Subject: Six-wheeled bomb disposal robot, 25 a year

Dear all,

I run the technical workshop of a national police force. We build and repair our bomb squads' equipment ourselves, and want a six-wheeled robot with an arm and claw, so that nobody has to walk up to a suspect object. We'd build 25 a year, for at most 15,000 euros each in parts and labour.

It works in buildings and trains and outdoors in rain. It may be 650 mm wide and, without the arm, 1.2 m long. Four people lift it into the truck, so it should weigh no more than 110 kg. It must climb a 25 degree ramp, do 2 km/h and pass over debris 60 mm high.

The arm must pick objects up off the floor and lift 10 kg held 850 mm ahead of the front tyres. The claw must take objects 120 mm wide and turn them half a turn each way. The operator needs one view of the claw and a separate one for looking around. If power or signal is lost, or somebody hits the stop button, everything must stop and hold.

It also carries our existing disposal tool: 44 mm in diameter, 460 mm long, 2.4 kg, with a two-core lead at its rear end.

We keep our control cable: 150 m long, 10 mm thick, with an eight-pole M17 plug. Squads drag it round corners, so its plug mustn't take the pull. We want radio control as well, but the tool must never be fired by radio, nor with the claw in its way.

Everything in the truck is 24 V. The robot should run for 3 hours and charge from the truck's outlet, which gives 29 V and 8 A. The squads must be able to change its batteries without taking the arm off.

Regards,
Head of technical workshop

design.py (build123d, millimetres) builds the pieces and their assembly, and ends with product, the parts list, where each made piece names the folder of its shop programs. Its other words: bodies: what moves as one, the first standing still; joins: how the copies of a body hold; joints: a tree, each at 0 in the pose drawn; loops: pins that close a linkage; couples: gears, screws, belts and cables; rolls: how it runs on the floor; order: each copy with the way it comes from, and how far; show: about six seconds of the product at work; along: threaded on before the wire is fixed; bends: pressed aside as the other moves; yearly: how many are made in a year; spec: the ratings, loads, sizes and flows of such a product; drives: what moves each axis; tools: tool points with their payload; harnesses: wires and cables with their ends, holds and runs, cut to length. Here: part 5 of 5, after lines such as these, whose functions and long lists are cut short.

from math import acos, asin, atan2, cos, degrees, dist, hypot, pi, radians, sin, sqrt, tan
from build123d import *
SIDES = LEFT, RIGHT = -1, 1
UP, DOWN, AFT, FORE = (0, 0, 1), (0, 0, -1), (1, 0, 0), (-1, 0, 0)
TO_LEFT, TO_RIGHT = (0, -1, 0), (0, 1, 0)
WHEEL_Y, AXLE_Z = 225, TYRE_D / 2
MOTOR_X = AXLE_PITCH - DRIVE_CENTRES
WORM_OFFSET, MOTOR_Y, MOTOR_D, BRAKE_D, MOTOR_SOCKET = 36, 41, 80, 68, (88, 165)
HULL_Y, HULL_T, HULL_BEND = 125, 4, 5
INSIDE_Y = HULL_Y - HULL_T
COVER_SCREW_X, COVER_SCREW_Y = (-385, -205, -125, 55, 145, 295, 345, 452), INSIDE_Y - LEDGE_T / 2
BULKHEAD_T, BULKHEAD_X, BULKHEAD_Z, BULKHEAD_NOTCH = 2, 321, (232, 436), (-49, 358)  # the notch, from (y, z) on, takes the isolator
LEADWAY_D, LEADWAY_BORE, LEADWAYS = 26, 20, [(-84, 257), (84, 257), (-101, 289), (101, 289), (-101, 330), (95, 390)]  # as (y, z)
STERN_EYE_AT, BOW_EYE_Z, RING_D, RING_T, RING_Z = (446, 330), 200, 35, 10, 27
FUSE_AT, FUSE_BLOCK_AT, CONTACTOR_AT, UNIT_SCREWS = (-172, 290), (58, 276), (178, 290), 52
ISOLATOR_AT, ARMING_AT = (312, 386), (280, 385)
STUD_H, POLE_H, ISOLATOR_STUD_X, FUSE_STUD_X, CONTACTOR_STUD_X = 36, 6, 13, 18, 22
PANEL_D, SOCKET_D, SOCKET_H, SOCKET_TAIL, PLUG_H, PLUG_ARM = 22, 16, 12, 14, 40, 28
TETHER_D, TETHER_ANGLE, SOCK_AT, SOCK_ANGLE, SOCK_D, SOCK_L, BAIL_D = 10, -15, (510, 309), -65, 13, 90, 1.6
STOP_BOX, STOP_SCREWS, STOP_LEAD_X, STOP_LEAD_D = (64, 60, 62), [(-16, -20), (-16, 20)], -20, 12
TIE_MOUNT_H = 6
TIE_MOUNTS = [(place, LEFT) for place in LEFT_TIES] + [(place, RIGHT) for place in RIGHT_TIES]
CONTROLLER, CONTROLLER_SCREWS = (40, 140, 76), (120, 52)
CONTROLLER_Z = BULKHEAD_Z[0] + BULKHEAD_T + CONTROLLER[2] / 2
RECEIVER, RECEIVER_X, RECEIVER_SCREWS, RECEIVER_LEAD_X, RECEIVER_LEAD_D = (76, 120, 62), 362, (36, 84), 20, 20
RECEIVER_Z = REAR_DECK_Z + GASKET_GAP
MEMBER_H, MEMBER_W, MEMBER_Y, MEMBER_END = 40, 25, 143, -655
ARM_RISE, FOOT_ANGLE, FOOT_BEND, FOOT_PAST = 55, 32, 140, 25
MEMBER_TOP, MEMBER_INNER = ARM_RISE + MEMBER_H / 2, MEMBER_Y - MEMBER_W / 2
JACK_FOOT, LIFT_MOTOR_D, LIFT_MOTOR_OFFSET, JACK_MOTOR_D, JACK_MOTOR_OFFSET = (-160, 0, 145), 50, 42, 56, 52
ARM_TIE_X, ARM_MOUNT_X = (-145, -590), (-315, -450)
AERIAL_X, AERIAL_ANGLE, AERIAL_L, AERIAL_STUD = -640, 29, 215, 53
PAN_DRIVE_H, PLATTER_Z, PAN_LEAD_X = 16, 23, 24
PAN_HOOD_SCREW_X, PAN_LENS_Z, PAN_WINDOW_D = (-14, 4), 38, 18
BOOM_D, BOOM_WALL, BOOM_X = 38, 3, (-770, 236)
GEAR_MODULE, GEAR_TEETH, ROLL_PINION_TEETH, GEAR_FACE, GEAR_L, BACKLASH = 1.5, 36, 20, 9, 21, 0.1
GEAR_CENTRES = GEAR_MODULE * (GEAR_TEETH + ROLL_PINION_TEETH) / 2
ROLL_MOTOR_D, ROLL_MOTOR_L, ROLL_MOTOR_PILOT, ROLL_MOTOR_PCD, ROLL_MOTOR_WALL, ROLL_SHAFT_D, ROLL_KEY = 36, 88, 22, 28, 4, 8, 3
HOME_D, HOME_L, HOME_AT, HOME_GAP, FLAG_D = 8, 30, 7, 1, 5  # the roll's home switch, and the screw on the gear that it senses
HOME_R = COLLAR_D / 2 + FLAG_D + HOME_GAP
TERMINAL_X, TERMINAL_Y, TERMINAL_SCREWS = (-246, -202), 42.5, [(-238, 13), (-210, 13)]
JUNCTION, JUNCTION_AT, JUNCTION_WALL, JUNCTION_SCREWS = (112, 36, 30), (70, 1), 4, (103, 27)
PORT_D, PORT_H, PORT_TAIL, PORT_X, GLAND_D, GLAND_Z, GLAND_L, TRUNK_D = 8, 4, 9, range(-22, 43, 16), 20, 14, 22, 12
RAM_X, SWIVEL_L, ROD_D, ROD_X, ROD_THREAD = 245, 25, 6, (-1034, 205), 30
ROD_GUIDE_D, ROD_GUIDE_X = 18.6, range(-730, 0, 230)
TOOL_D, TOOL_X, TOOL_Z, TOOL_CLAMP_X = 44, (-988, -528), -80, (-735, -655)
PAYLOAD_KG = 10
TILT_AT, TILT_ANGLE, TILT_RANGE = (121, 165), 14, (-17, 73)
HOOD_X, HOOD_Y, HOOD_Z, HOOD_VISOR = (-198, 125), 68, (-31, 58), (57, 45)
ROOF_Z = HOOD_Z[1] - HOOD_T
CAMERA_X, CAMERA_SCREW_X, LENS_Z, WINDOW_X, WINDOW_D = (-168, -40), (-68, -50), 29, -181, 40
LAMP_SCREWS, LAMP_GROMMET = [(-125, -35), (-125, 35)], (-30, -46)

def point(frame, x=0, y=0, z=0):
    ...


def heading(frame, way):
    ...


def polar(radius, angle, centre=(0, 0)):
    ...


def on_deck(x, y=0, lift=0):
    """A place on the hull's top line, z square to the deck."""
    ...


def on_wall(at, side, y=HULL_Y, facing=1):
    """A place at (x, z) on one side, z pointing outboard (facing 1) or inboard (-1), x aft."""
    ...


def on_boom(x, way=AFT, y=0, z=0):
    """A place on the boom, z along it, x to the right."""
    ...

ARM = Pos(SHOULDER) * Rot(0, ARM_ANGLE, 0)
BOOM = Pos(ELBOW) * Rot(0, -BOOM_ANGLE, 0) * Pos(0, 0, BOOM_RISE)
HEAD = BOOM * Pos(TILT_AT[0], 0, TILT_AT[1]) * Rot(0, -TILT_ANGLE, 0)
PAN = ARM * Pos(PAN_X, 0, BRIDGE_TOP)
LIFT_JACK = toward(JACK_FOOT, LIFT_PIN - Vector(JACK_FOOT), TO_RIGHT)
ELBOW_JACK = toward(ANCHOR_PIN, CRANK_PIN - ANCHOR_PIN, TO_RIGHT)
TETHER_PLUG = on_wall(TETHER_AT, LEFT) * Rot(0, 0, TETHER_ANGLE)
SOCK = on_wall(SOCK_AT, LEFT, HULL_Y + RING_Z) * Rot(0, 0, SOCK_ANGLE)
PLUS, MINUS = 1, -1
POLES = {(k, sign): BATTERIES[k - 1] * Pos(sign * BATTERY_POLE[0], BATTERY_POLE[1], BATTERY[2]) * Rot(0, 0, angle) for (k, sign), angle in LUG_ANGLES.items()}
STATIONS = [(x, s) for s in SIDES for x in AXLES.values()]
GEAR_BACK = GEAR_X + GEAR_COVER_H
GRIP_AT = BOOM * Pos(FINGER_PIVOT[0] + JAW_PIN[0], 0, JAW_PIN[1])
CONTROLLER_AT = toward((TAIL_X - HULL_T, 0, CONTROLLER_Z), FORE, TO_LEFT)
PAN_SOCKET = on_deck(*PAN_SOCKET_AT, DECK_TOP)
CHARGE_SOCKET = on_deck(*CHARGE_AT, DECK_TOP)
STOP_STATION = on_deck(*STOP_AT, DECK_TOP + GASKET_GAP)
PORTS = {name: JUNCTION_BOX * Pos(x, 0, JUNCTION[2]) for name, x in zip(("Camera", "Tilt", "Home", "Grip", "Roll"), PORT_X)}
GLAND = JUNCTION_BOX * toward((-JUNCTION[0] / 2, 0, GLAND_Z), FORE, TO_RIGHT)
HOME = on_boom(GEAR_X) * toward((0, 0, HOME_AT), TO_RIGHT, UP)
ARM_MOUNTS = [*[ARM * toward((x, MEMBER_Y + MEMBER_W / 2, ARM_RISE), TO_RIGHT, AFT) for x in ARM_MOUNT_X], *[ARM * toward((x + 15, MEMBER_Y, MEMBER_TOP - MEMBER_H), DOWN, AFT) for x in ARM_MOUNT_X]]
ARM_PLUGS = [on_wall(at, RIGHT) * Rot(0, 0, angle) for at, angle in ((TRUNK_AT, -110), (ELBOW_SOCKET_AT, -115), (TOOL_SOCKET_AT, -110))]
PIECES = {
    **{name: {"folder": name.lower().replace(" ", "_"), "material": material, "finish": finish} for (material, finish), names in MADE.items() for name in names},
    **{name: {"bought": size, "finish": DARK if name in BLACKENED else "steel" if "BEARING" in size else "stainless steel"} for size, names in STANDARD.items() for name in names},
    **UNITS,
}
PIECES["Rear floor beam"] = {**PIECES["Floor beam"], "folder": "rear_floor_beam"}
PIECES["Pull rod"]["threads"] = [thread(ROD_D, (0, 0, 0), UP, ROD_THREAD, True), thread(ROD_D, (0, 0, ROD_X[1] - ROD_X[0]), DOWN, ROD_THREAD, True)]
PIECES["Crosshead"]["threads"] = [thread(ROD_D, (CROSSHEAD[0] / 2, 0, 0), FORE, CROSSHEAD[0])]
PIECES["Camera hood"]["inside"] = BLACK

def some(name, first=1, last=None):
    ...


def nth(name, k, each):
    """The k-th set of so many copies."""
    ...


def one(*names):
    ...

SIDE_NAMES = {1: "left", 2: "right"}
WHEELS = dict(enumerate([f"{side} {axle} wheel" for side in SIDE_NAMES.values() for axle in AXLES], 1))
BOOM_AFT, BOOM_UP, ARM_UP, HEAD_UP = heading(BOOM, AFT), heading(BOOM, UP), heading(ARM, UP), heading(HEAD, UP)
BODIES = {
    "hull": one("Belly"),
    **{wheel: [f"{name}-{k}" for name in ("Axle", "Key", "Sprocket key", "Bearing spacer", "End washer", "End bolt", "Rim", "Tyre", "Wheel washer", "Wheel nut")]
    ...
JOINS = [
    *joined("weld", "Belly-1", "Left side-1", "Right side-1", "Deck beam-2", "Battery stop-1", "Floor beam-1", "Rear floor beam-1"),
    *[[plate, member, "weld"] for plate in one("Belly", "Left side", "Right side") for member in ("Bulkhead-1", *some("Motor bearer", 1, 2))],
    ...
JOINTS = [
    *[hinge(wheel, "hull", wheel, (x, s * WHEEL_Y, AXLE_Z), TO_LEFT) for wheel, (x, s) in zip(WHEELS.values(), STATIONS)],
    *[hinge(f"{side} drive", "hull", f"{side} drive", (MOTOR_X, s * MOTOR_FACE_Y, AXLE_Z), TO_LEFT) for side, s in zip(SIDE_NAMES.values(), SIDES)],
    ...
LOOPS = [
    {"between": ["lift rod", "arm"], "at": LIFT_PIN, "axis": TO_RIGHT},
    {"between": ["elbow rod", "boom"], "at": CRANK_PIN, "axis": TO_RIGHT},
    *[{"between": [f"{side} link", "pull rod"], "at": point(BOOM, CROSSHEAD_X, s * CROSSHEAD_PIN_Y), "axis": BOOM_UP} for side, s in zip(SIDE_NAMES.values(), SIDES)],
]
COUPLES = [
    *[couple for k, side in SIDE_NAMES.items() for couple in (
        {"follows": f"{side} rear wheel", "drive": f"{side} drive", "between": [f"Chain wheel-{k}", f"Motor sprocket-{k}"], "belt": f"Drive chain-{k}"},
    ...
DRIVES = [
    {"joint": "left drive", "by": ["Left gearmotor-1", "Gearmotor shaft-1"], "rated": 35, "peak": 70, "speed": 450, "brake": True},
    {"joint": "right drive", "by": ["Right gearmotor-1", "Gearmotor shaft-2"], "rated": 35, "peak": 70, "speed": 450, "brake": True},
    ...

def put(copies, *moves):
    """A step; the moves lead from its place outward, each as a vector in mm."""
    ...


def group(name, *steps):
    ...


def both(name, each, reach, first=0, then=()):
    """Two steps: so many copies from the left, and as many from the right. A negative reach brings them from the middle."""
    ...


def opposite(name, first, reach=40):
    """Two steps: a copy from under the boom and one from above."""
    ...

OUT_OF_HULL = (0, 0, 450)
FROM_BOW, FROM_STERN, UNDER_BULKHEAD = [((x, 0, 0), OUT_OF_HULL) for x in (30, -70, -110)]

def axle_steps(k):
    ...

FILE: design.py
def gearmotor_steps(k, s):
    out, side = Vector(0, s, 0), SIDE_NAMES[k]
    return [
        group(f"{side} gearmotor", put([f"{side.title()} gearmotor-1", f"Gearmotor shaft-{k}"]), put(f"{side.title()} motor bracket-1", out * 100), put(nth("Gearmotor screw", k, 4), out * 60),
              *[put(copy, out * 50) for copy in (f"Motor sprocket-{k}", f"End washer-{6 + k}", f"End bolt-{6 + k}")]),
        put(f"@{side} gearmotor", (-120, 0, 0), (0, 0, 35), out * -20, OUT_OF_HULL),
        *[put(nth(name, k, 4), (0, 0, -30)) for name in ("Bracket washer", "Bracket screw")],
    ]


def tensioner_steps(k, s):
    front, rear = 2 * k - 1, 2 * k
    stack = [nth("Tensioner", k, 2), [f"Front idler post-{k}", f"Rear idler post-{k}"], *[[f"Idler-{n}", f"Idler race-{n}"] for n in (front, rear)], [f"Tensioner bolt-{k}", f"Rear tensioner bolt-{k}"]]
    return [*[put(copies, (0, -75 * s, 0), OUT_OF_HULL) for copies in stack], *[put(nth(name, k, 2), (0, 40 * s, 0), OUT_OF_HULL) for name in ("Tensioner washer", "Tensioner nut")]]


def battery_steps(k):
    return [put(f"Battery mat-{k}", OUT_OF_HULL), put(f"@battery {k}", OUT_OF_HULL), put(f"Battery bar-{k}", OUT_OF_HULL), put(nth("Battery rod", k, 2), (0, 0, -200)),
            put(nth("Battery nut", k, 2), (0, 0, -30)), put(nth("Battery nut", k + 2, 2), OUT_OF_HULL)]


def finger_steps(k, s):
    name = f"{SIDE_NAMES[k]} finger"
    return [
        group(name, put(f"Finger lever-{k}"), *opposite("Finger bush", 2 * k - 1), *[put(copies, (0, -40 * s, 0)) for copies in (f"Finger blade-{k}", nth("Blade screw", k, 2))],
              put(f"Jaw wave washer-{k}", BOOM_UP * 30), put(f"{SIDE_NAMES[k].title()} jaw-1", (0, -40 * s, 0)), put(f"Jaw pin-{k}", BOOM_UP * 50), put(nth("Finger pad", k, 2), (0, -40 * s, 0))),
        put(f"@{name}", (0, 80 * s, 0)),
        put(nth("Link pin", k, 2), BOOM_UP * 50),
        *opposite("Finger link", 2 * k - 1),
    ]


HULL_STEPS = [
    put("Belly-1"), put(nth("Rail nut", 1, 2) + nth("Rail nut", 3, 2), *FROM_BOW), put(nth("Rail nut", 2, 2) + nth("Rail nut", 4, 2), *FROM_STERN),
    put(some("Hatch nut", 1, 6), OUT_OF_HULL), put(one("Floor beam", "Rear floor beam") + some("Motor bearer", 1, 2) + ["Battery stop-1"], OUT_OF_HULL), put(some("Jack lug", 1, 2), OUT_OF_HULL),
    put("Left side-1", (0, -50, 0)), put("Right side-1", (0, 50, 0)), put("Bulkhead-1", *FROM_STERN),
    put("Shoulder tube-1", (0, 300, 0)), put(some("Tray lug", 1, 2), OUT_OF_HULL), put(some("Ledge", 1, 2), OUT_OF_HULL), put(some("Deck beam", 1, 2), OUT_OF_HULL),
    *[step for k in WHEELS for step in axle_steps(k)],
    put(some("Bulkhead grommet", 1, len(LEADWAYS)), (-30, 0, 0)), put(some("Tie mount", 1, 3), (0, 20, 0), OUT_OF_HULL), put(some("Tie mount", 4, 9), (0, -20, 0), OUT_OF_HULL),
    put("Isolator-1", (0, 25, 0), (-30, 0, 0), (0, 20, 0), OUT_OF_HULL), put("Panel nut-1", (0, -150, 0)),
    put(one("Vent", "Breather", "Socket", "Eye bolt"), (0, -80, 0), OUT_OF_HULL), put(some("Vent screw", 1, 2), (0, -60, 0), OUT_OF_HULL),
    put(["Arming switch-1", "Eye bolt-2", *some("Socket", 2, 4)], (0, 70, 0), OUT_OF_HULL), put("Panel nut-2", (0, -60, 0), OUT_OF_HULL), put("Eye bolt-3", (-40, 0, 0)),
    *[step for name in ("Eye washer", "Eye nut") for step in (*both(name, 1, -50, then=FROM_STERN), put(f"{name}-3", (60, 0, 0), OUT_OF_HULL))],
    put("Socket nut-1", (0, 25, 0), (-30, 0, 0), OUT_OF_HULL), put("Socket nut-2", (0, -45, 0), (-30, 0, 0), OUT_OF_HULL),
    put(some("Socket nut", 3, 4), (0, -70, 0), OUT_OF_HULL), put("Socket nut-5", (0, 25, 0), OUT_OF_HULL),
    *gearmotor_steps(1, LEFT), *gearmotor_steps(2, RIGHT),
    put(some("Chain guide", 1, 2), (0, 0, 20), (60, 0, 0), OUT_OF_HULL), *tensioner_steps(1, LEFT), *tensioner_steps(2, RIGHT),
    {"put": some("Drive chain", 1, 2) + some("Axle chain", 1, 4), "in_place": "opened"},
    put(one("Main fuse", "Fuse block", "Contactor"), (0, 40, 0), OUT_OF_HULL), put(some("Wall screw", 1, 6), (0, -150, 0)),
    put("Drive controller-1", (-60, 0, 0), OUT_OF_HULL), put(some("Controller screw", 1, 4), (60, 0, 0)),
    group("tray", put("Tray-1"), put(some("Standoff", 1, 6), (-30, 0, 0)), put("Control board-1", (60, 0, 0)), put(some("Board screw", 1, 6), (60, 0, 0))),
    put("@tray", OUT_OF_HULL), put(some("Tray screw", 1, 2), (0, 0, 60)),
    put(one("Lift jack", "Lift jack motor", "Lift rod"), OUT_OF_HULL),
    put("Jack pin-1", (0, -58, 0), (-25, 0, 30), (0, 15, 0), OUT_OF_HULL), put("Jack nut-1", (0, 20, 0), (-30, 0, 0), OUT_OF_HULL),
    *[group(f"battery {k}", put(f"Battery-{k}"), {"put": [f"Battery packing-{k}"], "in_place": "wound"}) for k in (1, 2)],
    *battery_steps(1), group("hatch", put("Battery hatch-1"), *battery_steps(2), put(some("Pole boot", 3, 4), (0, 0, 30))),
    put("@hatch", (0, 0, -200)), put(some("Hatch screw", 1, 6), (0, 0, -30)), put(some("Pole boot", 1, 2), OUT_OF_HULL),
]
COVER_STEPS = [
    {"put": ["Deck seal-1"], "in_place": "wound"},  # the tape is stuck on in four lengths
    *[put(nth("Cover spacer", k, 2), heading(on_deck(x), UP) * 20) for k, x in enumerate(COVER_SCREW_X, 1)],
    group("rear cover", put("Rear cover-1"), put("Lap strip-1", (0, 0, -30)), put("Joint seal-1", (0, 0, 150)),
          put(one("Receiver gasket", "Stop gasket"), (0, 0, 40)), put(["Receiver-1", "Socket-5"], (0, 0, 40)), put(one("Stop box", "Stop button"), (0, 0, 100)),
          *[put([f"Vent stack-{k}", f"Vent cap-{k}"], (0, 0, 100)) for k in (1, 2)],
          put("Charge socket-1", heading(CHARGE_SOCKET, UP) * 40), put("Socket nut-7", heading(CHARGE_SOCKET, DOWN) * 100),
          put(some("Receiver screw", 1, 4) + some("Stop screw", 1, 2) + some("Panel nut", 3, 4) + ["Socket nut-6"], (0, 0, -150)),
          put("Sunshade-1", (0, 0, 40)), put(some("Receiver screw", 5, 8), (0, 0, 30))),
    put("@rear cover", (0, 0, 20), (160, 0, 180)),
    group("front cover", put("Front cover-1"), put("Slot rim-1", (0, 0, 30)), put("Slot apron-1", (0, 0, 30))),
    put("@front cover", (0, 0, 1.2), heading(LIFT_JACK, UP) * 270, (0, 0, 60)),
    *[put(nth("Cover screw", k, 2), heading(on_deck(x), UP) * 60) for k, x in enumerate(COVER_SCREW_X, 1)],
]
ARM_STEPS = [
    group("lift tube", put("Cross tube-1"), *both("Lift lug", 1, 130)),
    group("top tube", put("Cross tube-2"), *both("Elbow lug", 1, 130)),
    group("arm", put("Arm member-1"), put("@lift tube", (0, 40, 0)), put("@top tube", (0, 40, 0)), put("Arm member-2", (0, 40, 0)), *both("Arm boss", 1, 40),
          put(some("Bridge seat", 1, 2), ARM_UP * 50), put(some("Bolt sleeve", 1, 2), ARM_UP * 50),
          *both("Pivot bush", 1, -40, then=[(100, 0, 0)]), put(some("Tube plug", 1, 2), heading(ARM, FORE) * 70),
          put(some("Tie mount", 10, 11), (0, 20, 0)), put(some("Tie mount", 12, 13), ARM_UP * -20)),
    put("@arm", (0, 0, 300)), put("Shoulder pin-1", (0, 450, 0)), *both("End washer", 1, 130, 8), *both("End bolt", 1, 150, 8),
    put("Jack pin-2", (0, -320, 0)), put("Jack nut-2", (0, 280, 0)),
    group("small camera", put("Pan hood-1"), put("Pan window-1", heading(ARM, AFT) * 20, ARM_UP * -70)),
    group("pan chassis", put("Pan chassis-1"), *both("Pan hood nut", 2, -15, then=[ARM_UP * 30])),
    group("bridge", put("Bridge-1"), put(some("Bridge boss", 1, 2), heading(ARM, FORE) * 90), put(one("Pan drive", "Pan platter"), ARM_UP * 40), put(some("Pan screw", 1, 2), ARM_UP * -110),
          put("@pan chassis", ARM_UP * 30), put("Small camera-1", ARM_UP * 40), put(some("Pan screw", 3, 4), ARM_UP * 40), put("@small camera", ARM_UP * 70), *both("Pan hood screw", 2, 120),
          put(one("Elbow jack", "Elbow jack motor", "Elbow rod"), heading(ELBOW_JACK, UP) * 120), put("Anchor pin-1", (0, -240, 0)), put("Anchor nut-1", (0, 120, 0))),
    put("@bridge", heading(ELBOW_JACK, DOWN) * 150, (450, 0, 200)), put(some("Bridge bolt", 1, 4) + ["Aerial-1"], ARM_UP * 150),
    put([*some("Bridge washer", 1, 4), "Arm washer-1"], ARM_UP * -45), put([*some("Bridge nut", 1, 4), "Arm nut-1"], ARM_UP * -45),
]
BOOM_STEPS = [
    group("pull rod", put("Pull rod-1"), *[put(f"Rod guide-{k}", BOOM_AFT * (ROD_X[1] + 20 - x)) for k, x in enumerate(ROD_GUIDE_X, 1)],
          put(some("Guide set screw", 1, 4), (0, 20, 0)), put("Rod nut-2", BOOM_AFT * 30)),
    group("grip drive", put("Gear cover-1"), put(one("Grip actuator", "Grip ram"), BOOM_AFT * 60), put(some("Grip screw", 1, 4), BOOM_AFT * 110),
          put(one("Swivel housing", "Swivel spindle"), BOOM_AFT * -30), put("@pull rod", BOOM_AFT * -30)),
    group("main camera", put("Camera hood-1"), put("Window plate-1", HEAD_UP * -100), put("Camera window-1", HEAD_UP * -100), put("Grommet-1", HEAD_UP * 20),
          put(one("Lamp", "Lamp glass"), HEAD_UP * 30), put(some("Lamp screw", 1, 2), HEAD_UP * -110), put("Main camera-1", HEAD_UP * -100), put(some("Camera screw", 1, 2), HEAD_UP * 100)),
    group("roll tube", put("Roll tube-1"), put("Roll collar-1", BOOM_AFT * 1100), *both("Roll set screw", 1, 40, 2)),  # from the tail: no fitted bore passes over the tube's paint
    group("top rail", put("Top rail-1"), put("Top rail cap-1", BOOM_AFT * -20), put("Top rail cap-2", BOOM_AFT * 20)),
    group("junction box", put("Junction box-1"), put(some("Junction socket", 1, len(PORTS)), (0, 30, 0)), put("Trunk gland-1", BOOM_AFT * -30)),
    group("boom", put("Cradle tube-1"), put(["Pivot block-1", *some("Crank plate", 1, 2)], BOOM_UP * -30), put("Cradle cap-1", BOOM_AFT * -30), put("Cradle collar-1", BOOM_AFT * 30),
          put(some("Saddle pad", 1, 3), BOOM_UP * 30), put("Boom tube-1", BOOM_AFT * -520), *opposite("Boom set screw", 5), *both("Pivot bush", 1, 40, 2),
          *[put(copy, BOOM_AFT * -650) for copy in ("Rail clamp-2", "Rail clamp-1", "@top rail", "Tool clamp-2", "Tool clamp-1")],
          put("Nose cap-1", BOOM_AFT * -30), put("Gear plate-1", BOOM_AFT * 30), *opposite("Boom set screw", 1), *opposite("Boom set screw", 3),
          put(one("Roll bearing outer", "Roll bearing inner"), BOOM_AFT * -30), put(["Roll bearing outer-2", "Roll bearing inner-2"], BOOM_AFT * 30),
          put(one("Thrust bearing seat", "Thrust bearing race"), BOOM_AFT * -30), put("Nose seal-1", BOOM_AFT * -30),
          put("@roll tube", BOOM_AFT * -1080), put("Roll gear-1", BOOM_AFT * 30), put("Wrist hub-1", BOOM_AFT * -40),
          *[step for first in (0, 4) for step in both("Roll set screw", 1, 40, first)], put("Flag screw-1", BOOM_UP * 40),
          put(one("Roll motor", "Roll motor shaft"), BOOM_AFT * -50, (0, 60, 0)), put(some("Roll motor screw", 1, 4), BOOM_AFT * 40),
          put("Roll pinion-1", BOOM_AFT * 30), put("Hub set screw-1", heading(on_boom(0), polar(40, 90 + 180 / ROLL_PINION_TEETH))),
          put(some("Gear dowel", 1, 2), BOOM_AFT * 40), put("@grip drive", BOOM_AFT * 1320), put(some("Gear screw", 1, 4), BOOM_AFT * 140),
          put("Home switch-1", BOOM_UP * 40), put("Rod seal-1", BOOM_AFT * -60),
          put("Rod nut-1", BOOM_AFT * -30), put("Crosshead-1", BOOM_AFT * -30), *finger_steps(1, LEFT), *finger_steps(2, RIGHT), *opposite("Palm plate", 1),
          put(some("Palm screw", 1, 2) + some("Finger pin", 1, 2), BOOM_UP * 70), put(some("Palm nut", 1, 2) + some("Finger nut", 1, 2), BOOM_UP * -30),
          put(one("Junction gasket", "Tool terminal"), (0, 60, 0)), put("@junction box", (0, 60, 0)), put(some("Junction screw", 1, 4) + some("Terminal screw", 1, 2), (0, 60, 0)),
          put("Camera saddle-1", BOOM_UP * 40), put(some("Saddle screw", 1, 6), BOOM_UP * 80),
          put("Yoke plate-1", (0, -40, 0)), put(one("Tilt drive", "Tilt shaft"), (0, 40, 0)), put("Yoke plate-2", (0, 50, 0)), *both("Tilt screw", 3, 50), *both("Yoke screw", 2, 60),
          *both("Yoke nut", 2, -12, then=[BOOM_AFT * -120, BOOM_UP * 200]), *both("Tilt hub", 1, 40), put(some("Hub set screw", 2, 3), heading(HEAD, AFT) * 60),
          put("@main camera", HEAD_UP * 100), *both("Hood screw", 3, 30)),
    put("@boom", Vector(-1, 0, 1) * 200), put("Elbow pin-1", (0, 320, 0)), *both("End washer", 1, 260, 10), *both("End bolt", 1, 260, 10),
    put("Jack pin-3", (0, -320, 0)), put("Jack nut-3", (0, 280, 0)),
    put("Tool-1", BOOM_AFT * -260), put(some("Clamp screw", 1, 8), (0, -300, 0)), put(some("Clamp nut", 1, 8), (0, 300, 0)),
]
LAST_STEPS = [
    {"put": ["Tether clamp-1"], "in_place": "opened"},
    put("Angled plug-1", (0, -200, 0)), put(some("Angled plug", 2, 4), (0, 200, 0)), put("Straight plug-1", (0, 0, 15), (0, 15, 0), (0, 0, 200)),
    group("left rail", put("Left rail-1"), put("Mast socket-1", (0, 200, 0)), put("Mast plug-1", (0, 0, 40)), put("Rail tab-1", (40, 0, 0)), put("Rail tab-2", (-40, 0, 0)),
          put("Rail cap-1", (0, 0, -20)), put("Rail cap-2", (0, 20, 0))),
    group("right rail", put("Right rail-1"), put("Rail tab-3", (40, 0, 0)), put("Rail tab-4", (-40, 0, 0)), put("Rail cap-3", (0, 0, -20)), put("Rail cap-4", (0, -20, 0))),
    put("@left rail", (0, -300, 0)), put("@right rail", (0, 300, 0)),
    put(nth("Rail screw", 1, 2) + nth("Rail screw", 3, 2), (-40, 0, 0)), put(nth("Rail screw", 2, 2) + nth("Rail screw", 4, 2), (40, 0, 0)),
    *[put([f"Rim-{k}", f"Tyre-{k}"], (0, 150 * s, 0)) for k, (_, s) in enumerate(STATIONS, 1)], *both("Wheel washer", 3, 70), *both("Wheel nut", 3, 70),
    put("Mast rod-1", (0, 0, 120)), put("Mast set screw-1", (30, 0, 0)), put("Mast arm-1", (0, 0, 30)), put("Mast screw-1", (0, 0, 40)),
]


# ================================================================ Product: wiring

# The junction box's sockets and the control board's connectors, from pin 1 on. The home switch has the pins of IEC 60947-5-2
PORT_PINS = {
    "Roll": ["ROLL_A", "ROLL_B", "+24V_ROLL", "ROLL_BRAKE"],
    "Grip": ["GRIP_A", "GRIP_B"],
    "Tilt": ["TILT_A", "TILT_B"],
    "Home": ["+24V_ROLL", None, "GND", "ROLL_HOME"],
    "Camera": ["+12V", "GND", "ZOOM", "LAMP", "VIDEO_MAIN", "GND"],
}
TRUNK, TRUNK_ENDS = zip(*[(net, f"{name}.{pin}") for name, nets in PORT_PINS.items() for pin, net in enumerate(nets, 1) if net])
PINOUT = {
    "J1": ["GND", "+24V_BOARD"],
    "J2": ["LIFT_A", None, "LIFT_B", "+5V", "LIFT_POT", "GND"],
    "J3": ["ELBOW_A", None, "ELBOW_B", "+5V", "ELBOW_POT", "GND"],
    "J4": TRUNK[:-len(PORT_PINS["Camera"])],
    "J5": ["PAN_A", "PAN_B", "+12V", "GND", None, "VIDEO_SMALL", "GND"],
    "J6": ["+12V", "GND", "BUS_A", "BUS_B", "VIDEO_RADIO", "GND"],
    "J7": ["BUS_A", "BUS_B", "VIDEO_P", "VIDEO_N", "PERMIT_A", "PERMIT_B", "GND", "GND"],
    "J8": ["RUN", "BRAKE"],
    "J9": ["RUN", "BRAKE"],
    "J10": ["PWM_LEFT", "PWM_RIGHT", "GND"],
    "J11": ["RUN", "COIL", "+24V"],
    "J12": ["+24V", "RUN"],
    "J13": ["TOOL_A", "TOOL_B"],
    "J14": ["KEY_A", "KEY_B"],
    "J15": PORT_PINS["Camera"],
}
AMPS = {"LIFT": 5, "ELBOW": 7, "ROLL": 0.9, "GRIP": 1.5, "TILT": 0.5, "PAN": 0.25, "+12V": 1.2, "LAMP": 0.75, "RUN": 0.5, "BRAKE": 0.5, "+24V_ROLL": 0.2, "ROLL_BRAKE": 0.2,
        "TOOL": 2, "KEY": 2, "GND": 0.5}
ARM_AMPS, LOGIC_AMPS = 15.5, 2.5  # with all their loads on at once
COLOURS = ["white", "brown", "green", "yellow", "grey", "pink", "blue", "red", "black", "violet", "grey-pink", "red-blue", "white-green", "brown-green", "white-yellow"]  # DIN 47100
HULL_DONE = "Hatch screw-1"
CHARGE_PLUG, SERVICE_LOOP = (160, -10, 335), 320  # every lead of the rear cover has a plug, and is so long that a hand passes under the lifted cover


def amps(net):
    return AMPS.get(net.removesuffix("_A").removesuffix("_B"), 0.02)


def end(on, by, where, out, frame=Location(), **more):
    return {"on": on, "by": by, "at": point(frame, *where), "out": heading(frame, out).normalized(), **more}


def header(ref, **more):
    return {"board": "Control board-1", "ref": ref, **more}


def tie(on, frame, where, along=AFT):
    return {"tie": on, "at": point(frame, *where), "along": heading(frame, along)}


def wall_tie(k, diameter):
    return tie(f"Tie mount-{k}", on_wall(*TIE_MOUNTS[k - 1], INSIDE_Y, -1), (0, 0, TIE_MOUNT_H + diameter / 2))


def arm_tie(x, y, z):
    return tie("Arm member-2", ARM, (x, MEMBER_Y + y, ARM_RISE + z))


def mount_tie(k, diameter, aside=0):
    """Along the bridge's seat no tie goes round the member."""
    return tie(f"Tie mount-{len(TIE_MOUNTS) + k}", ARM_MOUNTS[k - 1], (0, aside, TIE_MOUNT_H + diameter / 2))


def pole(k, sign):
    return end(f"Battery-{k}", "ring M6", (0, 0, POLE_H), AFT, POLES[k, sign], row=UP)


def inline(by, where, out, mates):
    """One half of a plug pair that lies free in the hull."""
    return {"by": by, "at": where, "out": out, "row": AFT, "mates": mates}


def battery_plug(out, mates):
    return {**inline("SB50", (120, 40, 295), out, mates), "amps": 120}  # its UL rating with 16 mm2 contacts


def leadway(k):
    """The middle of a grommet in the bulkhead."""
    return BULKHEAD_X + BULKHEAD_T / 2, *LEADWAYS[k - 1]


def stud(on, place, x, out=None, lift=0):
    return end(on, "ring M6", (place[0] + x, STUD_H + lift - INSIDE_Y, place[1]), out or (x, 0, 0), row=TO_RIGHT)


def controller_lead(y, z, out):
    """On its lid if the lead leaves forward, else halfway up a side."""
    return end("Drive controller-1", "lead", (point(CONTROLLER_AT).X - CONTROLLER[0] / (1 if out == FORE else 2), y, CONTROLLER_Z + z), out, row=TO_RIGHT if out == FORE else AFT)


def fuse_tabs(x):
    return end("Fuse block-1", "flag 6.3", (FUSE_BLOCK_AT[0] + 33, x - INSIDE_Y, FUSE_BLOCK_AT[1] + 6), AFT, row=UP, pitch=10)


def socket_tail(on, frame, by="lead"):
    return end(on, by, (0, 0, -SOCKET_TAIL), DOWN, frame, row=heading(frame, AFT))


def angled_plug(k, frame, pins):
    return end(f"Socket-{k}", f"M17 {pins}", (PLUG_ARM, 0, PLUG_H), AFT, frame, drawn=f"Angled plug-{k}")


def port(name, pins):
    return end(f"Junction socket-{list(PORTS).index(name) + 1}", f"M8 {pins}", (0, 0, PORT_H), UP, PORTS[name], keyed="coloured ring")


def harness(name, after, first, last, *run, cover=None, holds=None, **conductors):
    """A harness without branches, from end a to end b."""
    via = ["a", *run, "b"]
    return {"name": name, "after": after, "ends": {"a": first, "b": last}, "holds": holds or {}, "runs": [{"via": via, "cover": cover} if cover else via], **conductors}


def heavy(net, colour="red"):
    return [[net, "a.1", "b.1", f"25 mm2 silicone {colour}", 60]]


def pair(nets, size, load, first="a", last="b"):
    return [[net, f"{first}.{k}", f"{last}.{k}", f"{size} {colour}", load] for k, (net, colour) in enumerate(zip(nets, ("red", "black")), 1)]


def wires_of(ref, first="a", last="b", count=None, shift=0):
    """Single wires from the first count pins of a connector; at the last end their pins are higher by shift."""
    pins = [(pin, net) for pin, net in enumerate(PINOUT[ref][:count], 1) if net]
    size = lambda net: "AWG18" if amps(net) > 4 else "AWG22"
    return [[net, f"{first}.{pin}", f"{last}.{pin + shift}", f"{size(net)} silicone {COLOURS[pin + shift - 1]}", amps(net)] for pin, net in pins]


def cable(kind, d, nets, last="b", colours=COLOURS):
    return {"kind": kind, "d": d, "from": "a", "to": last, "cores": [[net, str(k), str(k), colours[k - 1], amps(net)] for k, net in enumerate(nets, 1) if net]}


def coax(nets, first="a", last="b", shift=0):
    """Carries the last two of these nets: a picture and its own return."""
    pins = zip(nets[-2:], (len(nets) - 1, len(nets)), ("white", "black"))
    return {"kind": "coax RG179", "d": 2.5, "from": first, "to": last, "cores": [[net, str(k), str(k + shift), colour, amps(nets[-2])] for net, k, colour in pins]}


# Rails. The key isolator opens the batteries' minus lead: with it off, only the charge socket has a circuit.
#   PACK, FUSED   24 V, 60 A    two 12 V batteries in series, the rear one on an SB50 plug with 16 mm2; 70 A main fuse, 25 mm2
#   DRIVE         24 V, 42 A    FUSED through the contactor, to the drive controller, which limits the current in the motors' AWG10
#   +24V_BOARD    24 V, 15.5 A  20 A in the fuse block, AWG12, to J1
#   +24V_ARM      24 V, 15.5 A  +24V_BOARD through relay K1; fuses: lift 7.5 A, elbow 10 A, small motors (+24V_AUX) 4 A, tool 3 A
#   +24V, RUN     24 V, 2.5 A   5 A in the fuse block, AWG20, to J11: converters, and through the stop button coils and wheel brakes
#   +12V, +5V     2 A each      converters U2 and U3: cameras, lamp, receiver; logic and potentiometers
#   CHARGE        29 V, 8 A     deck socket through 10 A in the fuse block, and to the isolator's battery side: it charges with the key out
# Loads
#   wheel motors, 21 A each   drive controller, commanded from J10       Left motor, Right motor, Drive signal
#   wheel brakes              Q1 on J8 and J9                            Left brake, Right brake
#   lift jack and its pot     PWM bridge U9, U10 with shunt, on J2       Lift
#   elbow jack and its pot    the same, U11 and U12 on J3                Elbow tail, Elbow
#   roll, grip, tilt          U5, U6, U7 on J4                           Boom tail, Arm, then Roll, Grip, Tilt
#   roll brake                Q3 on J4                                   Boom tail, Arm, Roll
#   roll home switch          K3's coil and the controller, on J4        Boom tail, Arm, Home
#   main camera and lamp      video buffer U13 and Q4 on J15             Boom tail, Arm, Main camera, Lamp
#   pan and small camera      U8 and U13 on J5                           Pan tail, Pan, slip ring, Small camera
#   receiver                  RS-485 driver U4, video switch U14 on J6   Receiver
#   tether                    U4, balanced video driver U15 on J7        Tether tail, Tether
#   tool                      key on J14, then relays K2 and K3 on J13   Arming, Tool tail, Tool line, Tool lead
#     K2 is fed only by the operator's fire switch, over a pair of the tether that touches nothing else: without the tether the tool can't fire
#     K3 is fed only while the wrist stands at home, with the claw out of the tool's line, and pulls in only on a train of pulses from the controller
#   stop button               J12, ahead of the contactor's coil, K1's and the wheel brakes: it cuts all drives and the tool, and all brakes close
POWER_HARNESSES = [
    harness("Battery plus", HULL_DONE, pole(1, PLUS), stud("Main fuse-1", FUSE_AT, -FUSE_STUD_X), 140, wires=heavy("PACK")),
    harness("Fuse link", HULL_DONE, stud("Main fuse-1", FUSE_AT, FUSE_STUD_X), stud("Fuse block-1", FUSE_BLOCK_AT, -FUSE_STUD_X), 93, "t", 100, holds={"t": wall_tie(1, 9)}, wires=heavy("FUSED")),
    harness("Contactor link", HULL_DONE, stud("Fuse block-1", FUSE_BLOCK_AT, FUSE_STUD_X, (5, 0, 1)), stud("Contactor-1", CONTACTOR_AT, -CONTACTOR_STUD_X), 62, wires=heavy("FUSED")),
    harness("Drive plus", HULL_DONE, stud("Contactor-1", CONTACTOR_AT, CONTACTOR_STUD_X), controller_lead(-CONTROLLER[1] / 2, 17, TO_LEFT), 89, "t", 180, leadway(3),
            holds={"t": wall_tie(2, 9)}, wires=heavy("DRIVE")),
    harness("Drive minus", HULL_DONE, stud("Isolator-1", ISOLATOR_AT, ISOLATOR_STUD_X, (4, 0, -3)), controller_lead(-55, CONTROLLER[2] / 2, UP), 150, wires=heavy("GND", "black")),
    {"name": "Rear battery", "after": "Battery nut-7",
     "ends": {"plus": pole(2, PLUS), "minus": pole(2, MINUS), "plug": battery_plug(TO_LEFT, "Battery link.plug")},
     "runs": [["plus", 165, (90, -58, 280), "plug"], ["minus", 150, (140, -58, 310), "plug"]],  # long enough to let the battery down clear of the belly before the plug is pulled
     "wires": [["MIDDLE", "plus.1", "plug.1", "16 mm2 silicone blue", 60], ["MINUS", "minus.1", "plug.2", "16 mm2 silicone black", 60]]},
    {"name": "Battery link", "after": HULL_DONE,
     "ends": {"front": pole(1, MINUS), "plug": battery_plug(TO_RIGHT, "Rear battery.plug"), "isolator": stud("Isolator-1", ISOLATOR_AT, -ISOLATOR_STUD_X)},
     "holds": {"t1": wall_tie(4, 8), "t2": wall_tie(6, 8), "t3": wall_tie(5, 8)},
     "runs": [["front", 215, (-280, 95, 280), "t1", 114, "t2", 109, "t3", 95, "plug"], ["plug", 345, (165, 95, 305), (200, 30, 315), (212, -60, 340), (250, -88, 372), "isolator"]],
     "wires": [["MIDDLE", "front.1", "plug.1", "16 mm2 silicone blue", 60], ["MINUS", "plug.2", "isolator.1", "16 mm2 silicone black", 60]]},
    *[harness(f"{side.title()} motor", HULL_DONE, controller_lead(55 * s, -15, FORE),
              end(f"{side.title()} gearmotor-1", "Powerpole 2", (MOTOR_X + WORM_OFFSET, s * MOTOR_SOCKET[0], AXLE_Z + MOTOR_SOCKET[1]), DOWN, row=AFT, keyed="reaches its own side only"), 195, leadway(k),
              cover="twisted", wires=pair([f"{side.upper()}_{lead}" for lead in "AB"], "AWG10 silicone", 25)) for (k, side), s in zip(SIDE_NAMES.items(), SIDES)],

    {"name": "Charge", "after": HULL_DONE,
     "ends": {"fuse": fuse_tabs(26), "minus": stud("Isolator-1", ISOLATOR_AT, -ISOLATOR_STUD_X, (-4, 0, 3), 2), "plug": inline("XT30", CHARGE_PLUG, TO_LEFT, "Charge tail.b")},
     "runs": [{"via": ["fuse", 130, (135, -80, 300), "plug"], "cover": "sleeve"}, {"via": ["minus", 225, (250, -108, 385), (190, -100, 345), "plug"], "cover": "sleeve"}],
     "wires": [["CHARGE", "fuse.1", "plug.1", "AWG16 silicone red", 8], ["MINUS", "minus.1", "plug.2", "AWG16 silicone black", 8]]},
    harness("Charge tail", HULL_DONE, socket_tail("Charge socket-1", CHARGE_SOCKET), inline("XT30", CHARGE_PLUG, TO_RIGHT, "Charge.plug"), SERVICE_LOOP, (215, -20, 362), (205, 70, 355), (165, 70, 340),
            cover="sleeve", wires=pair(["CHARGE", "MINUS"], "AWG16 silicone", 8)),
    {"name": "Board supply", "after": HULL_DONE,
     "ends": {"fuse": fuse_tabs(12), "minus": stud("Isolator-1", ISOLATOR_AT, ISOLATOR_STUD_X, (4, 0, 1), 2), "j1": header("J1"), "j11": header("J11"),
              "coil": end("Contactor-1", "spade 6.3", (CONTACTOR_AT[0] + 20, 22 - INSIDE_Y, CONTACTOR_AT[1] + 21), UP, row=AFT, pitch=10)},
     "holds": {"t": wall_tie(3, 6), "y": {"at": (350, -98, 330), "along": AFT}},
     "runs": [["fuse", 180, (160, -112, 325), "t", 103, leadway(5), "y", 100, "j1"], ["coil", 65, "t"], ["y", 75, "j11"], ["minus", 90, "j1"]],
     "wires": [["+24V_BOARD", "fuse.1", "j1.2", "AWG12 silicone red", ARM_AMPS], ["+24V", "fuse.2", "j11.3", "AWG20 orange", LOGIC_AMPS],
               ["GND", "minus.1", "j1.1", "AWG12 silicone black", ARM_AMPS + LOGIC_AMPS], *pair(PINOUT["J11"], "AWG20", 0.4, "j11", "coil")]},
]
CONTROL_HARNESSES = [
    harness("Lift", HULL_DONE, header("J2", keyed="white housing"), end("Lift jack motor-1", "lead", (LIFT_MOTOR_OFFSET + 10, 0, 182), UP, LIFT_JACK, row=TO_RIGHT),
            195, (370, 85, 295), leadway(4), "t1", 105, "t2", 107, "t3", 160, (25, 100, 308), cover="braid", holds={f"t{k}": wall_tie(10 - k, 6) for k in (1, 2, 3)}, wires=wires_of("J2")),
    harness("Stop", HULL_DONE, header("J12"), end("Stop box-1", "lead", (STOP_LEAD_X, 0, 0), DOWN, STOP_STATION, row=TO_RIGHT), SERVICE_LOOP, (395, -25, 435), (400, -20, 385), (440, 10, 370), (402, 45, 390),
            cover="sleeve", wires=pair(PINOUT["J12"], "AWG22", 1.4)),
    *[harness(f"{side.title()} brake", HULL_DONE, header(ref, keyed="either way round"),
              end(f"{side.title()} gearmotor-1", "lead", (MOTOR_X + WORM_OFFSET + 20, s * 25, AXLE_Z + 226), UP, row=TO_RIGHT), 135, (365, s * 28, 448), (325, s * 26, 447), cover="twisted", wires=wires_of(ref))
      for side, s, ref in zip(SIDE_NAMES.values(), SIDES, ("J8", "J9"))],
    harness("Drive signal", HULL_DONE, header("J10"), controller_lead(0, CONTROLLER[2] / 2, UP), 115, cover="twisted", wires=wires_of("J10")),
    harness("Tether tail", HULL_DONE, header("J7", fitted_in_place=True), socket_tail("Socket-1", TETHER_PLUG), 120, cover="twisted", wires=wires_of("J7")),
    {"name": "Boom tail", "after": HULL_DONE,
     "ends": {"j4": header("J4", fitted_in_place=True), "j15": header("J15", fitted_in_place=True), "b": socket_tail("Socket-2", ARM_PLUGS[0])},
     "runs": [["j4", 110, "b"], ["j15", 130, "b"]],
     "wires": wires_of("J4", "j4") + wires_of("J15", "j15", count=4, shift=len(PINOUT["J4"])), "cables": [coax(PINOUT["J15"], "j15", shift=len(PINOUT["J4"]))]},
    harness("Elbow tail", HULL_DONE, header("J3", fitted_in_place=True, keyed="black housing"), socket_tail("Socket-3", ARM_PLUGS[1]), 125, wires=wires_of("J3")),
    harness("Tool tail", HULL_DONE, header("J13", fitted_in_place=True), socket_tail("Socket-4", ARM_PLUGS[2]), 95, cover="twisted", wires=wires_of("J13")),
    harness("Arming", HULL_DONE, header("J14"), end("Arming switch-1", "ferrule", (10, 0, -30), AFT, on_wall(ARMING_AT, RIGHT), row=TO_RIGHT, pitch=6), 135, (360, 88, 392), leadway(6), cover="twisted", wires=wires_of("J14")),
    harness("Pan tail", HULL_DONE, header("J5", fitted_in_place=True), socket_tail("Socket-5", PAN_SOCKET), SERVICE_LOOP, (420, 0, 350), (440, 50, 330), (430, 85, 385),
            cables=[cable("4x0.14 screened cable", 4.2, PINOUT["J5"][:4]), coax(PINOUT["J5"])]),
    harness("Receiver", HULL_DONE, header("J6"), end("Receiver-1", "lead", (RECEIVER_X + RECEIVER_LEAD_X, 0, RECEIVER_Z), DOWN), SERVICE_LOOP, (425, -40, 385), (435, -45, 340), (395, -10, 340),
            cables=[cable("3x2x0.14 screened twisted pair cable", 4.6, PINOUT["J6"])]),
]
OUTSIDE_HARNESSES = [
    # Data, video and the firing permit each have a screened pair, and an aramid braid under the jacket bears 2 kN. Of 150 m only the length down to the ground is drawn
    harness("Tether", "Angled plug-1", angled_plug(1, TETHER_PLUG, 8), {"by": "open", "at": (655, -HULL_Y - RING_Z, TETHER_D / 2 + 1), "out": (-0.5, 0, 0.87)}, 132, "sock", 291,
            holds={"sock": {"by": "Tether clamp-1", "at": point(SOCK, SOCK_L / 2), "along": heading(SOCK, AFT)}},
            cables=[cable("4x2x0.34 screened white twisted pair cable with aramid braid", TETHER_D, PINOUT["J7"])]),
    {"name": "Arm", "after": "Angled plug-2",
     "ends": {"a": angled_plug(2, ARM_PLUGS[0], len(TRUNK)), "strip": {"on": "Junction box-1", "by": "strip", "at": point(GLAND, 0, 0, -12), "along": BOOM_AFT},
              **{name: end(f"Junction socket-{k}", "solder", (0, 0, -PORT_TAIL), DOWN, frame, row=BOOM_UP, pitch=1.3, after="Trunk gland-1") for k, (name, frame) in enumerate(PORTS.items(), 1)}},
     "holds": {"t1": mount_tie(1, TRUNK_D), "t2": mount_tie(2, TRUNK_D), "t3": arm_tie(ARM_TIE_X[1], (MEMBER_W + TRUNK_D) / 2, 0),
               "gland": {"by": "Trunk gland-1", "at": point(GLAND, 0, 0, GLAND_L / 2), "along": BOOM_AFT}},
     "runs": [["a", 370, (365, 172, 490), (270, 168, 555), "t1", 135, "t2", 141, "t3", 350, point(ARM, -765, 100, 40), "gland", 23, "strip"], *[["strip", x + JUNCTION[0] // 2, name] for name, x in zip(PORTS, PORT_X)]],
     "cables": [cable("15x0.25 screened robot cable", 8.6, TRUNK[:-2], "strip"), coax(TRUNK, last="strip")],
     "wires": [[net, f"strip.{k}", to, f"0.25 mm2 {colour}", amps(net)] for k, (net, to, colour) in enumerate(zip(TRUNK, TRUNK_ENDS, [*COLOURS, "white", "black"]), 1)]},
    harness("Tool line", "Angled plug-4", angled_plug(4, ARM_PLUGS[2], 3), end("Tool terminal-1", "lead", (TERMINAL_X[1], 33, 0), AFT, BOOM),
            355, (320, 172, 470), (240, 165, 500), "t1", 135, "t2", 141, "t3", 350, point(ARM, -700, 130, 20),
            holds={"t1": mount_tie(1, 6, 9), "t2": mount_tie(2, 6, 9), "t3": arm_tie(ARM_TIE_X[1], MEMBER_W / 2 + 3, -12)}, cables=[cable("2x0.5 screened robot cable", 5.7, PINOUT["J13"])]),
    harness("Tool lead", "Clamp nut-1", end("Tool terminal-1", "spring", (TERMINAL_X[0], 33, 0), FORE, BOOM, row=BOOM_UP, pitch=6), end("Tool-1", "lead", (TOOL_X[1], 0, TOOL_Z), AFT, BOOM),
            130, "t", 190, holds={"t": tie("Boom tube-1", BOOM, (-370, BOOM_D / 2 + 2.3, 0))}, cables=[cable("2x0.5 cable", 4.6, PINOUT["J13"])]),
    harness("Aerial", "Arm nut-1", end("Receiver-1", "SMA", (RECEIVER_X, RECEIVER[1] / 2, RECEIVER_Z + 14), TO_RIGHT), end("Aerial-1", "lead", (AERIAL_X, MEMBER_Y, MEMBER_TOP - AERIAL_STUD), DOWN, ARM),
            235, (395, 105, 490), (350, 122, 505), "t1", 164, "t2", 135, "t3", 152, "t4", 88, point(ARM, -648, 122, 8),
            holds={"t2": mount_tie(3, 3, 6), "t3": mount_tie(4, 3), **{f"t{k}": arm_tie(x + 6, -MEMBER_W / 2 - 1.2, 0.5 - MEMBER_H / 2) for k, x in zip((1, 4), ARM_TIE_X)}},
            cables=[{"kind": "coax", "d": 2.5, "from": "a", "to": "b"}]),
    harness("Elbow", "Angled plug-3", angled_plug(3, ARM_PLUGS[1], 6), end("Elbow jack motor-1", "lead", (JACK_MOTOR_OFFSET + 28, 0, 108), AFT, ELBOW_JACK, row=UP),
            360, (270, 190, 450), "t", 145, point(ARM, -350, 116, 28), holds={"t": mount_tie(3, 8)},
            cover="sleeve", wires=wires_of("J3")),
    harness("Pan", "Straight plug-1", end("Socket-5", "M17 7", (0, 0, PLUG_H), UP, PAN_SOCKET, drawn="Straight plug-1"), end("Pan drive-1", "lead", (PAN_LEAD_X + 7, 0, -15), AFT, PAN),
            300, (390, 85, 610), cover="braid", cables=[cable("4x0.14 screened robot cable", 4.4, PINOUT["J5"][:4]), coax(PINOUT["J5"])]),
    harness("Small camera", "Pan screw-3", end("Pan platter-1", "lead", (21, 0, PLATTER_Z), UP, PAN, row=TO_RIGHT), end("Small camera-1", "JST PH 4", (-2, 0, PAN_LENS_Z + 2), AFT, PAN, row=TO_RIGHT),
            31, wires=[[net, f"a.{k}", f"b.{k}", f"AWG28 {COLOURS[k]}", 0.13] for k, net in enumerate(filter(None, PINOUT["J5"][2:]), 1)]),
    harness("Roll", "Hood screw-4", port("Roll", 4), end("Roll motor-1", "lead", (170, GEAR_CENTRES + ROLL_MOTOR_D / 2, 0), TO_RIGHT, BOOM), 105, cables=[cable("4x0.25 cable", 4.8, PORT_PINS["Roll"])]),
    harness("Grip", "Hood screw-4", port("Grip", 3), end("Grip actuator-1", "lead", (GEAR_BACK + 54, 18, 0), TO_RIGHT, BOOM), 145, point(BOOM, 120, 110, 24), "t", 200, point(BOOM, 230, 56, 34), point(BOOM, 295, 66, 16),
            holds={"t": tie("Roll motor-1", BOOM, (168, GEAR_CENTRES, ROLL_MOTOR_D / 2 + 2.3))}, cables=[cable("2x0.25 cable", 4.2, PORT_PINS["Grip"])]),
    harness("Tilt", "Hood screw-4", port("Tilt", 3), end("Tilt drive-1", "lead", (TILT_AT[0] - 16, 0, TILT_AT[1] - 87), (2, 0, -1), BOOM), 220, point(BOOM, 90, 105, 55), point(BOOM, 135, 40, 62),
            cables=[cable("2x0.25 cable", 4.2, PORT_PINS["Tilt"])]),
    harness("Main camera", "Hood screw-4", port("Camera", 6), end("Main camera-1", "lead", (-62, 8, 2 * LENS_Z - ROOF_Z), DOWN, HEAD), 330, point(BOOM, 10, 128, 25), point(BOOM, -5, 50, 90),
            cover="grey sleeve", cables=[cable("4x0.14 robot cable", 3.9, PORT_PINS["Camera"][:4]), coax(PORT_PINS["Camera"])]),
    harness("Home", "Hood screw-4", port("Home", 4), end("Home switch-1", "lead", (0, 0, HOME_R + HOME_L), UP, HOME), 185, point(BOOM, 115, 120, 22), "t", 120, point(BOOM, 248, 40, 55),
            holds={"t": tie("Roll motor-1", BOOM, (195, *polar(ROLL_MOTOR_D / 2 + 1.7, 60, (GEAR_CENTRES, 0))))},
            cables=[cable("3x0.14 cable", 3, PORT_PINS["Home"], colours=["brown", None, "blue", "black"])]),
    harness("Lamp", "Camera screw-1", end("Main camera-1", "lead", (-50, -28, 22), TO_LEFT, HEAD), end("Lamp-1", "ferrule", (-84, -30, HOOD_Z[1] + 10), AFT, HEAD, row=TO_RIGHT, pitch=4),
            120, point(HEAD, *LAMP_GROMMET, ROOF_Z - 8), point(HEAD, *LAMP_GROMMET, ROOF_Z + 10), cables=[cable("2x0.25 cable", 4.2, ["+12V", "LAMP"])]),
]

product = {
    "name": "Six-wheeled bomb disposal robot",
    "yearly": 25,
    "pieces": PIECES,
    "bodies": BODIES,
    "joins": JOINS,
    "joints": JOINTS,
    "loops": LOOPS,
    "couples": COUPLES,
    "drives": DRIVES,
    "bends": [["Slot apron-1", "Lift jack-1"]],
    "rolls": {"along": FORE, "wheels": [[wheel, f"Tyre-{k}"] for k, wheel in WHEELS.items()], "driven_by": "left rear wheel"},
    "tools": [{"on": "Finger blade-1", "at": point(GRIP_AT), "payload_kg": PAYLOAD_KG}],
    "harnesses": POWER_HARNESSES + CONTROL_HARNESSES + OUTSIDE_HARNESSES,
    "order": HULL_STEPS + COVER_STEPS + ARM_STEPS + BOOM_STEPS + LAST_STEPS,
    "show": [
        {"move": {"left drive": 300, "right drive": 300, "grip": 20, "pan": 40}, "seconds": 1.3},
        {"move": {"elbow": -4, "tilt": -8, "pan": 0}, "seconds": 0.6},
        {"move": {"grip": 4}, "seconds": 0.6},
        {"move": {"shoulder": 45, "elbow": -25, "tilt": 15}, "seconds": 1.5},
        {"move": {"wrist roll": 180, "pan": -170}, "seconds": 1},
        {"move": {"left drive": 0, "right drive": 0, "shoulder": 0, "elbow": 0, "tilt": 0, "wrist roll": 0, "pan": 0, "grip": 0}, "seconds": 1.8},
    ],
    "spec": {
        "grams": 110000,
        "volts": 24,
        "run_hours": 3,
        "loads": [{"on": f"Finger blade-{k}", "newtons": PAYLOAD_KG * 9.81 / 2, "way": DOWN, "at": point(GRIP_AT)} for k in SIDE_NAMES],
    },
}
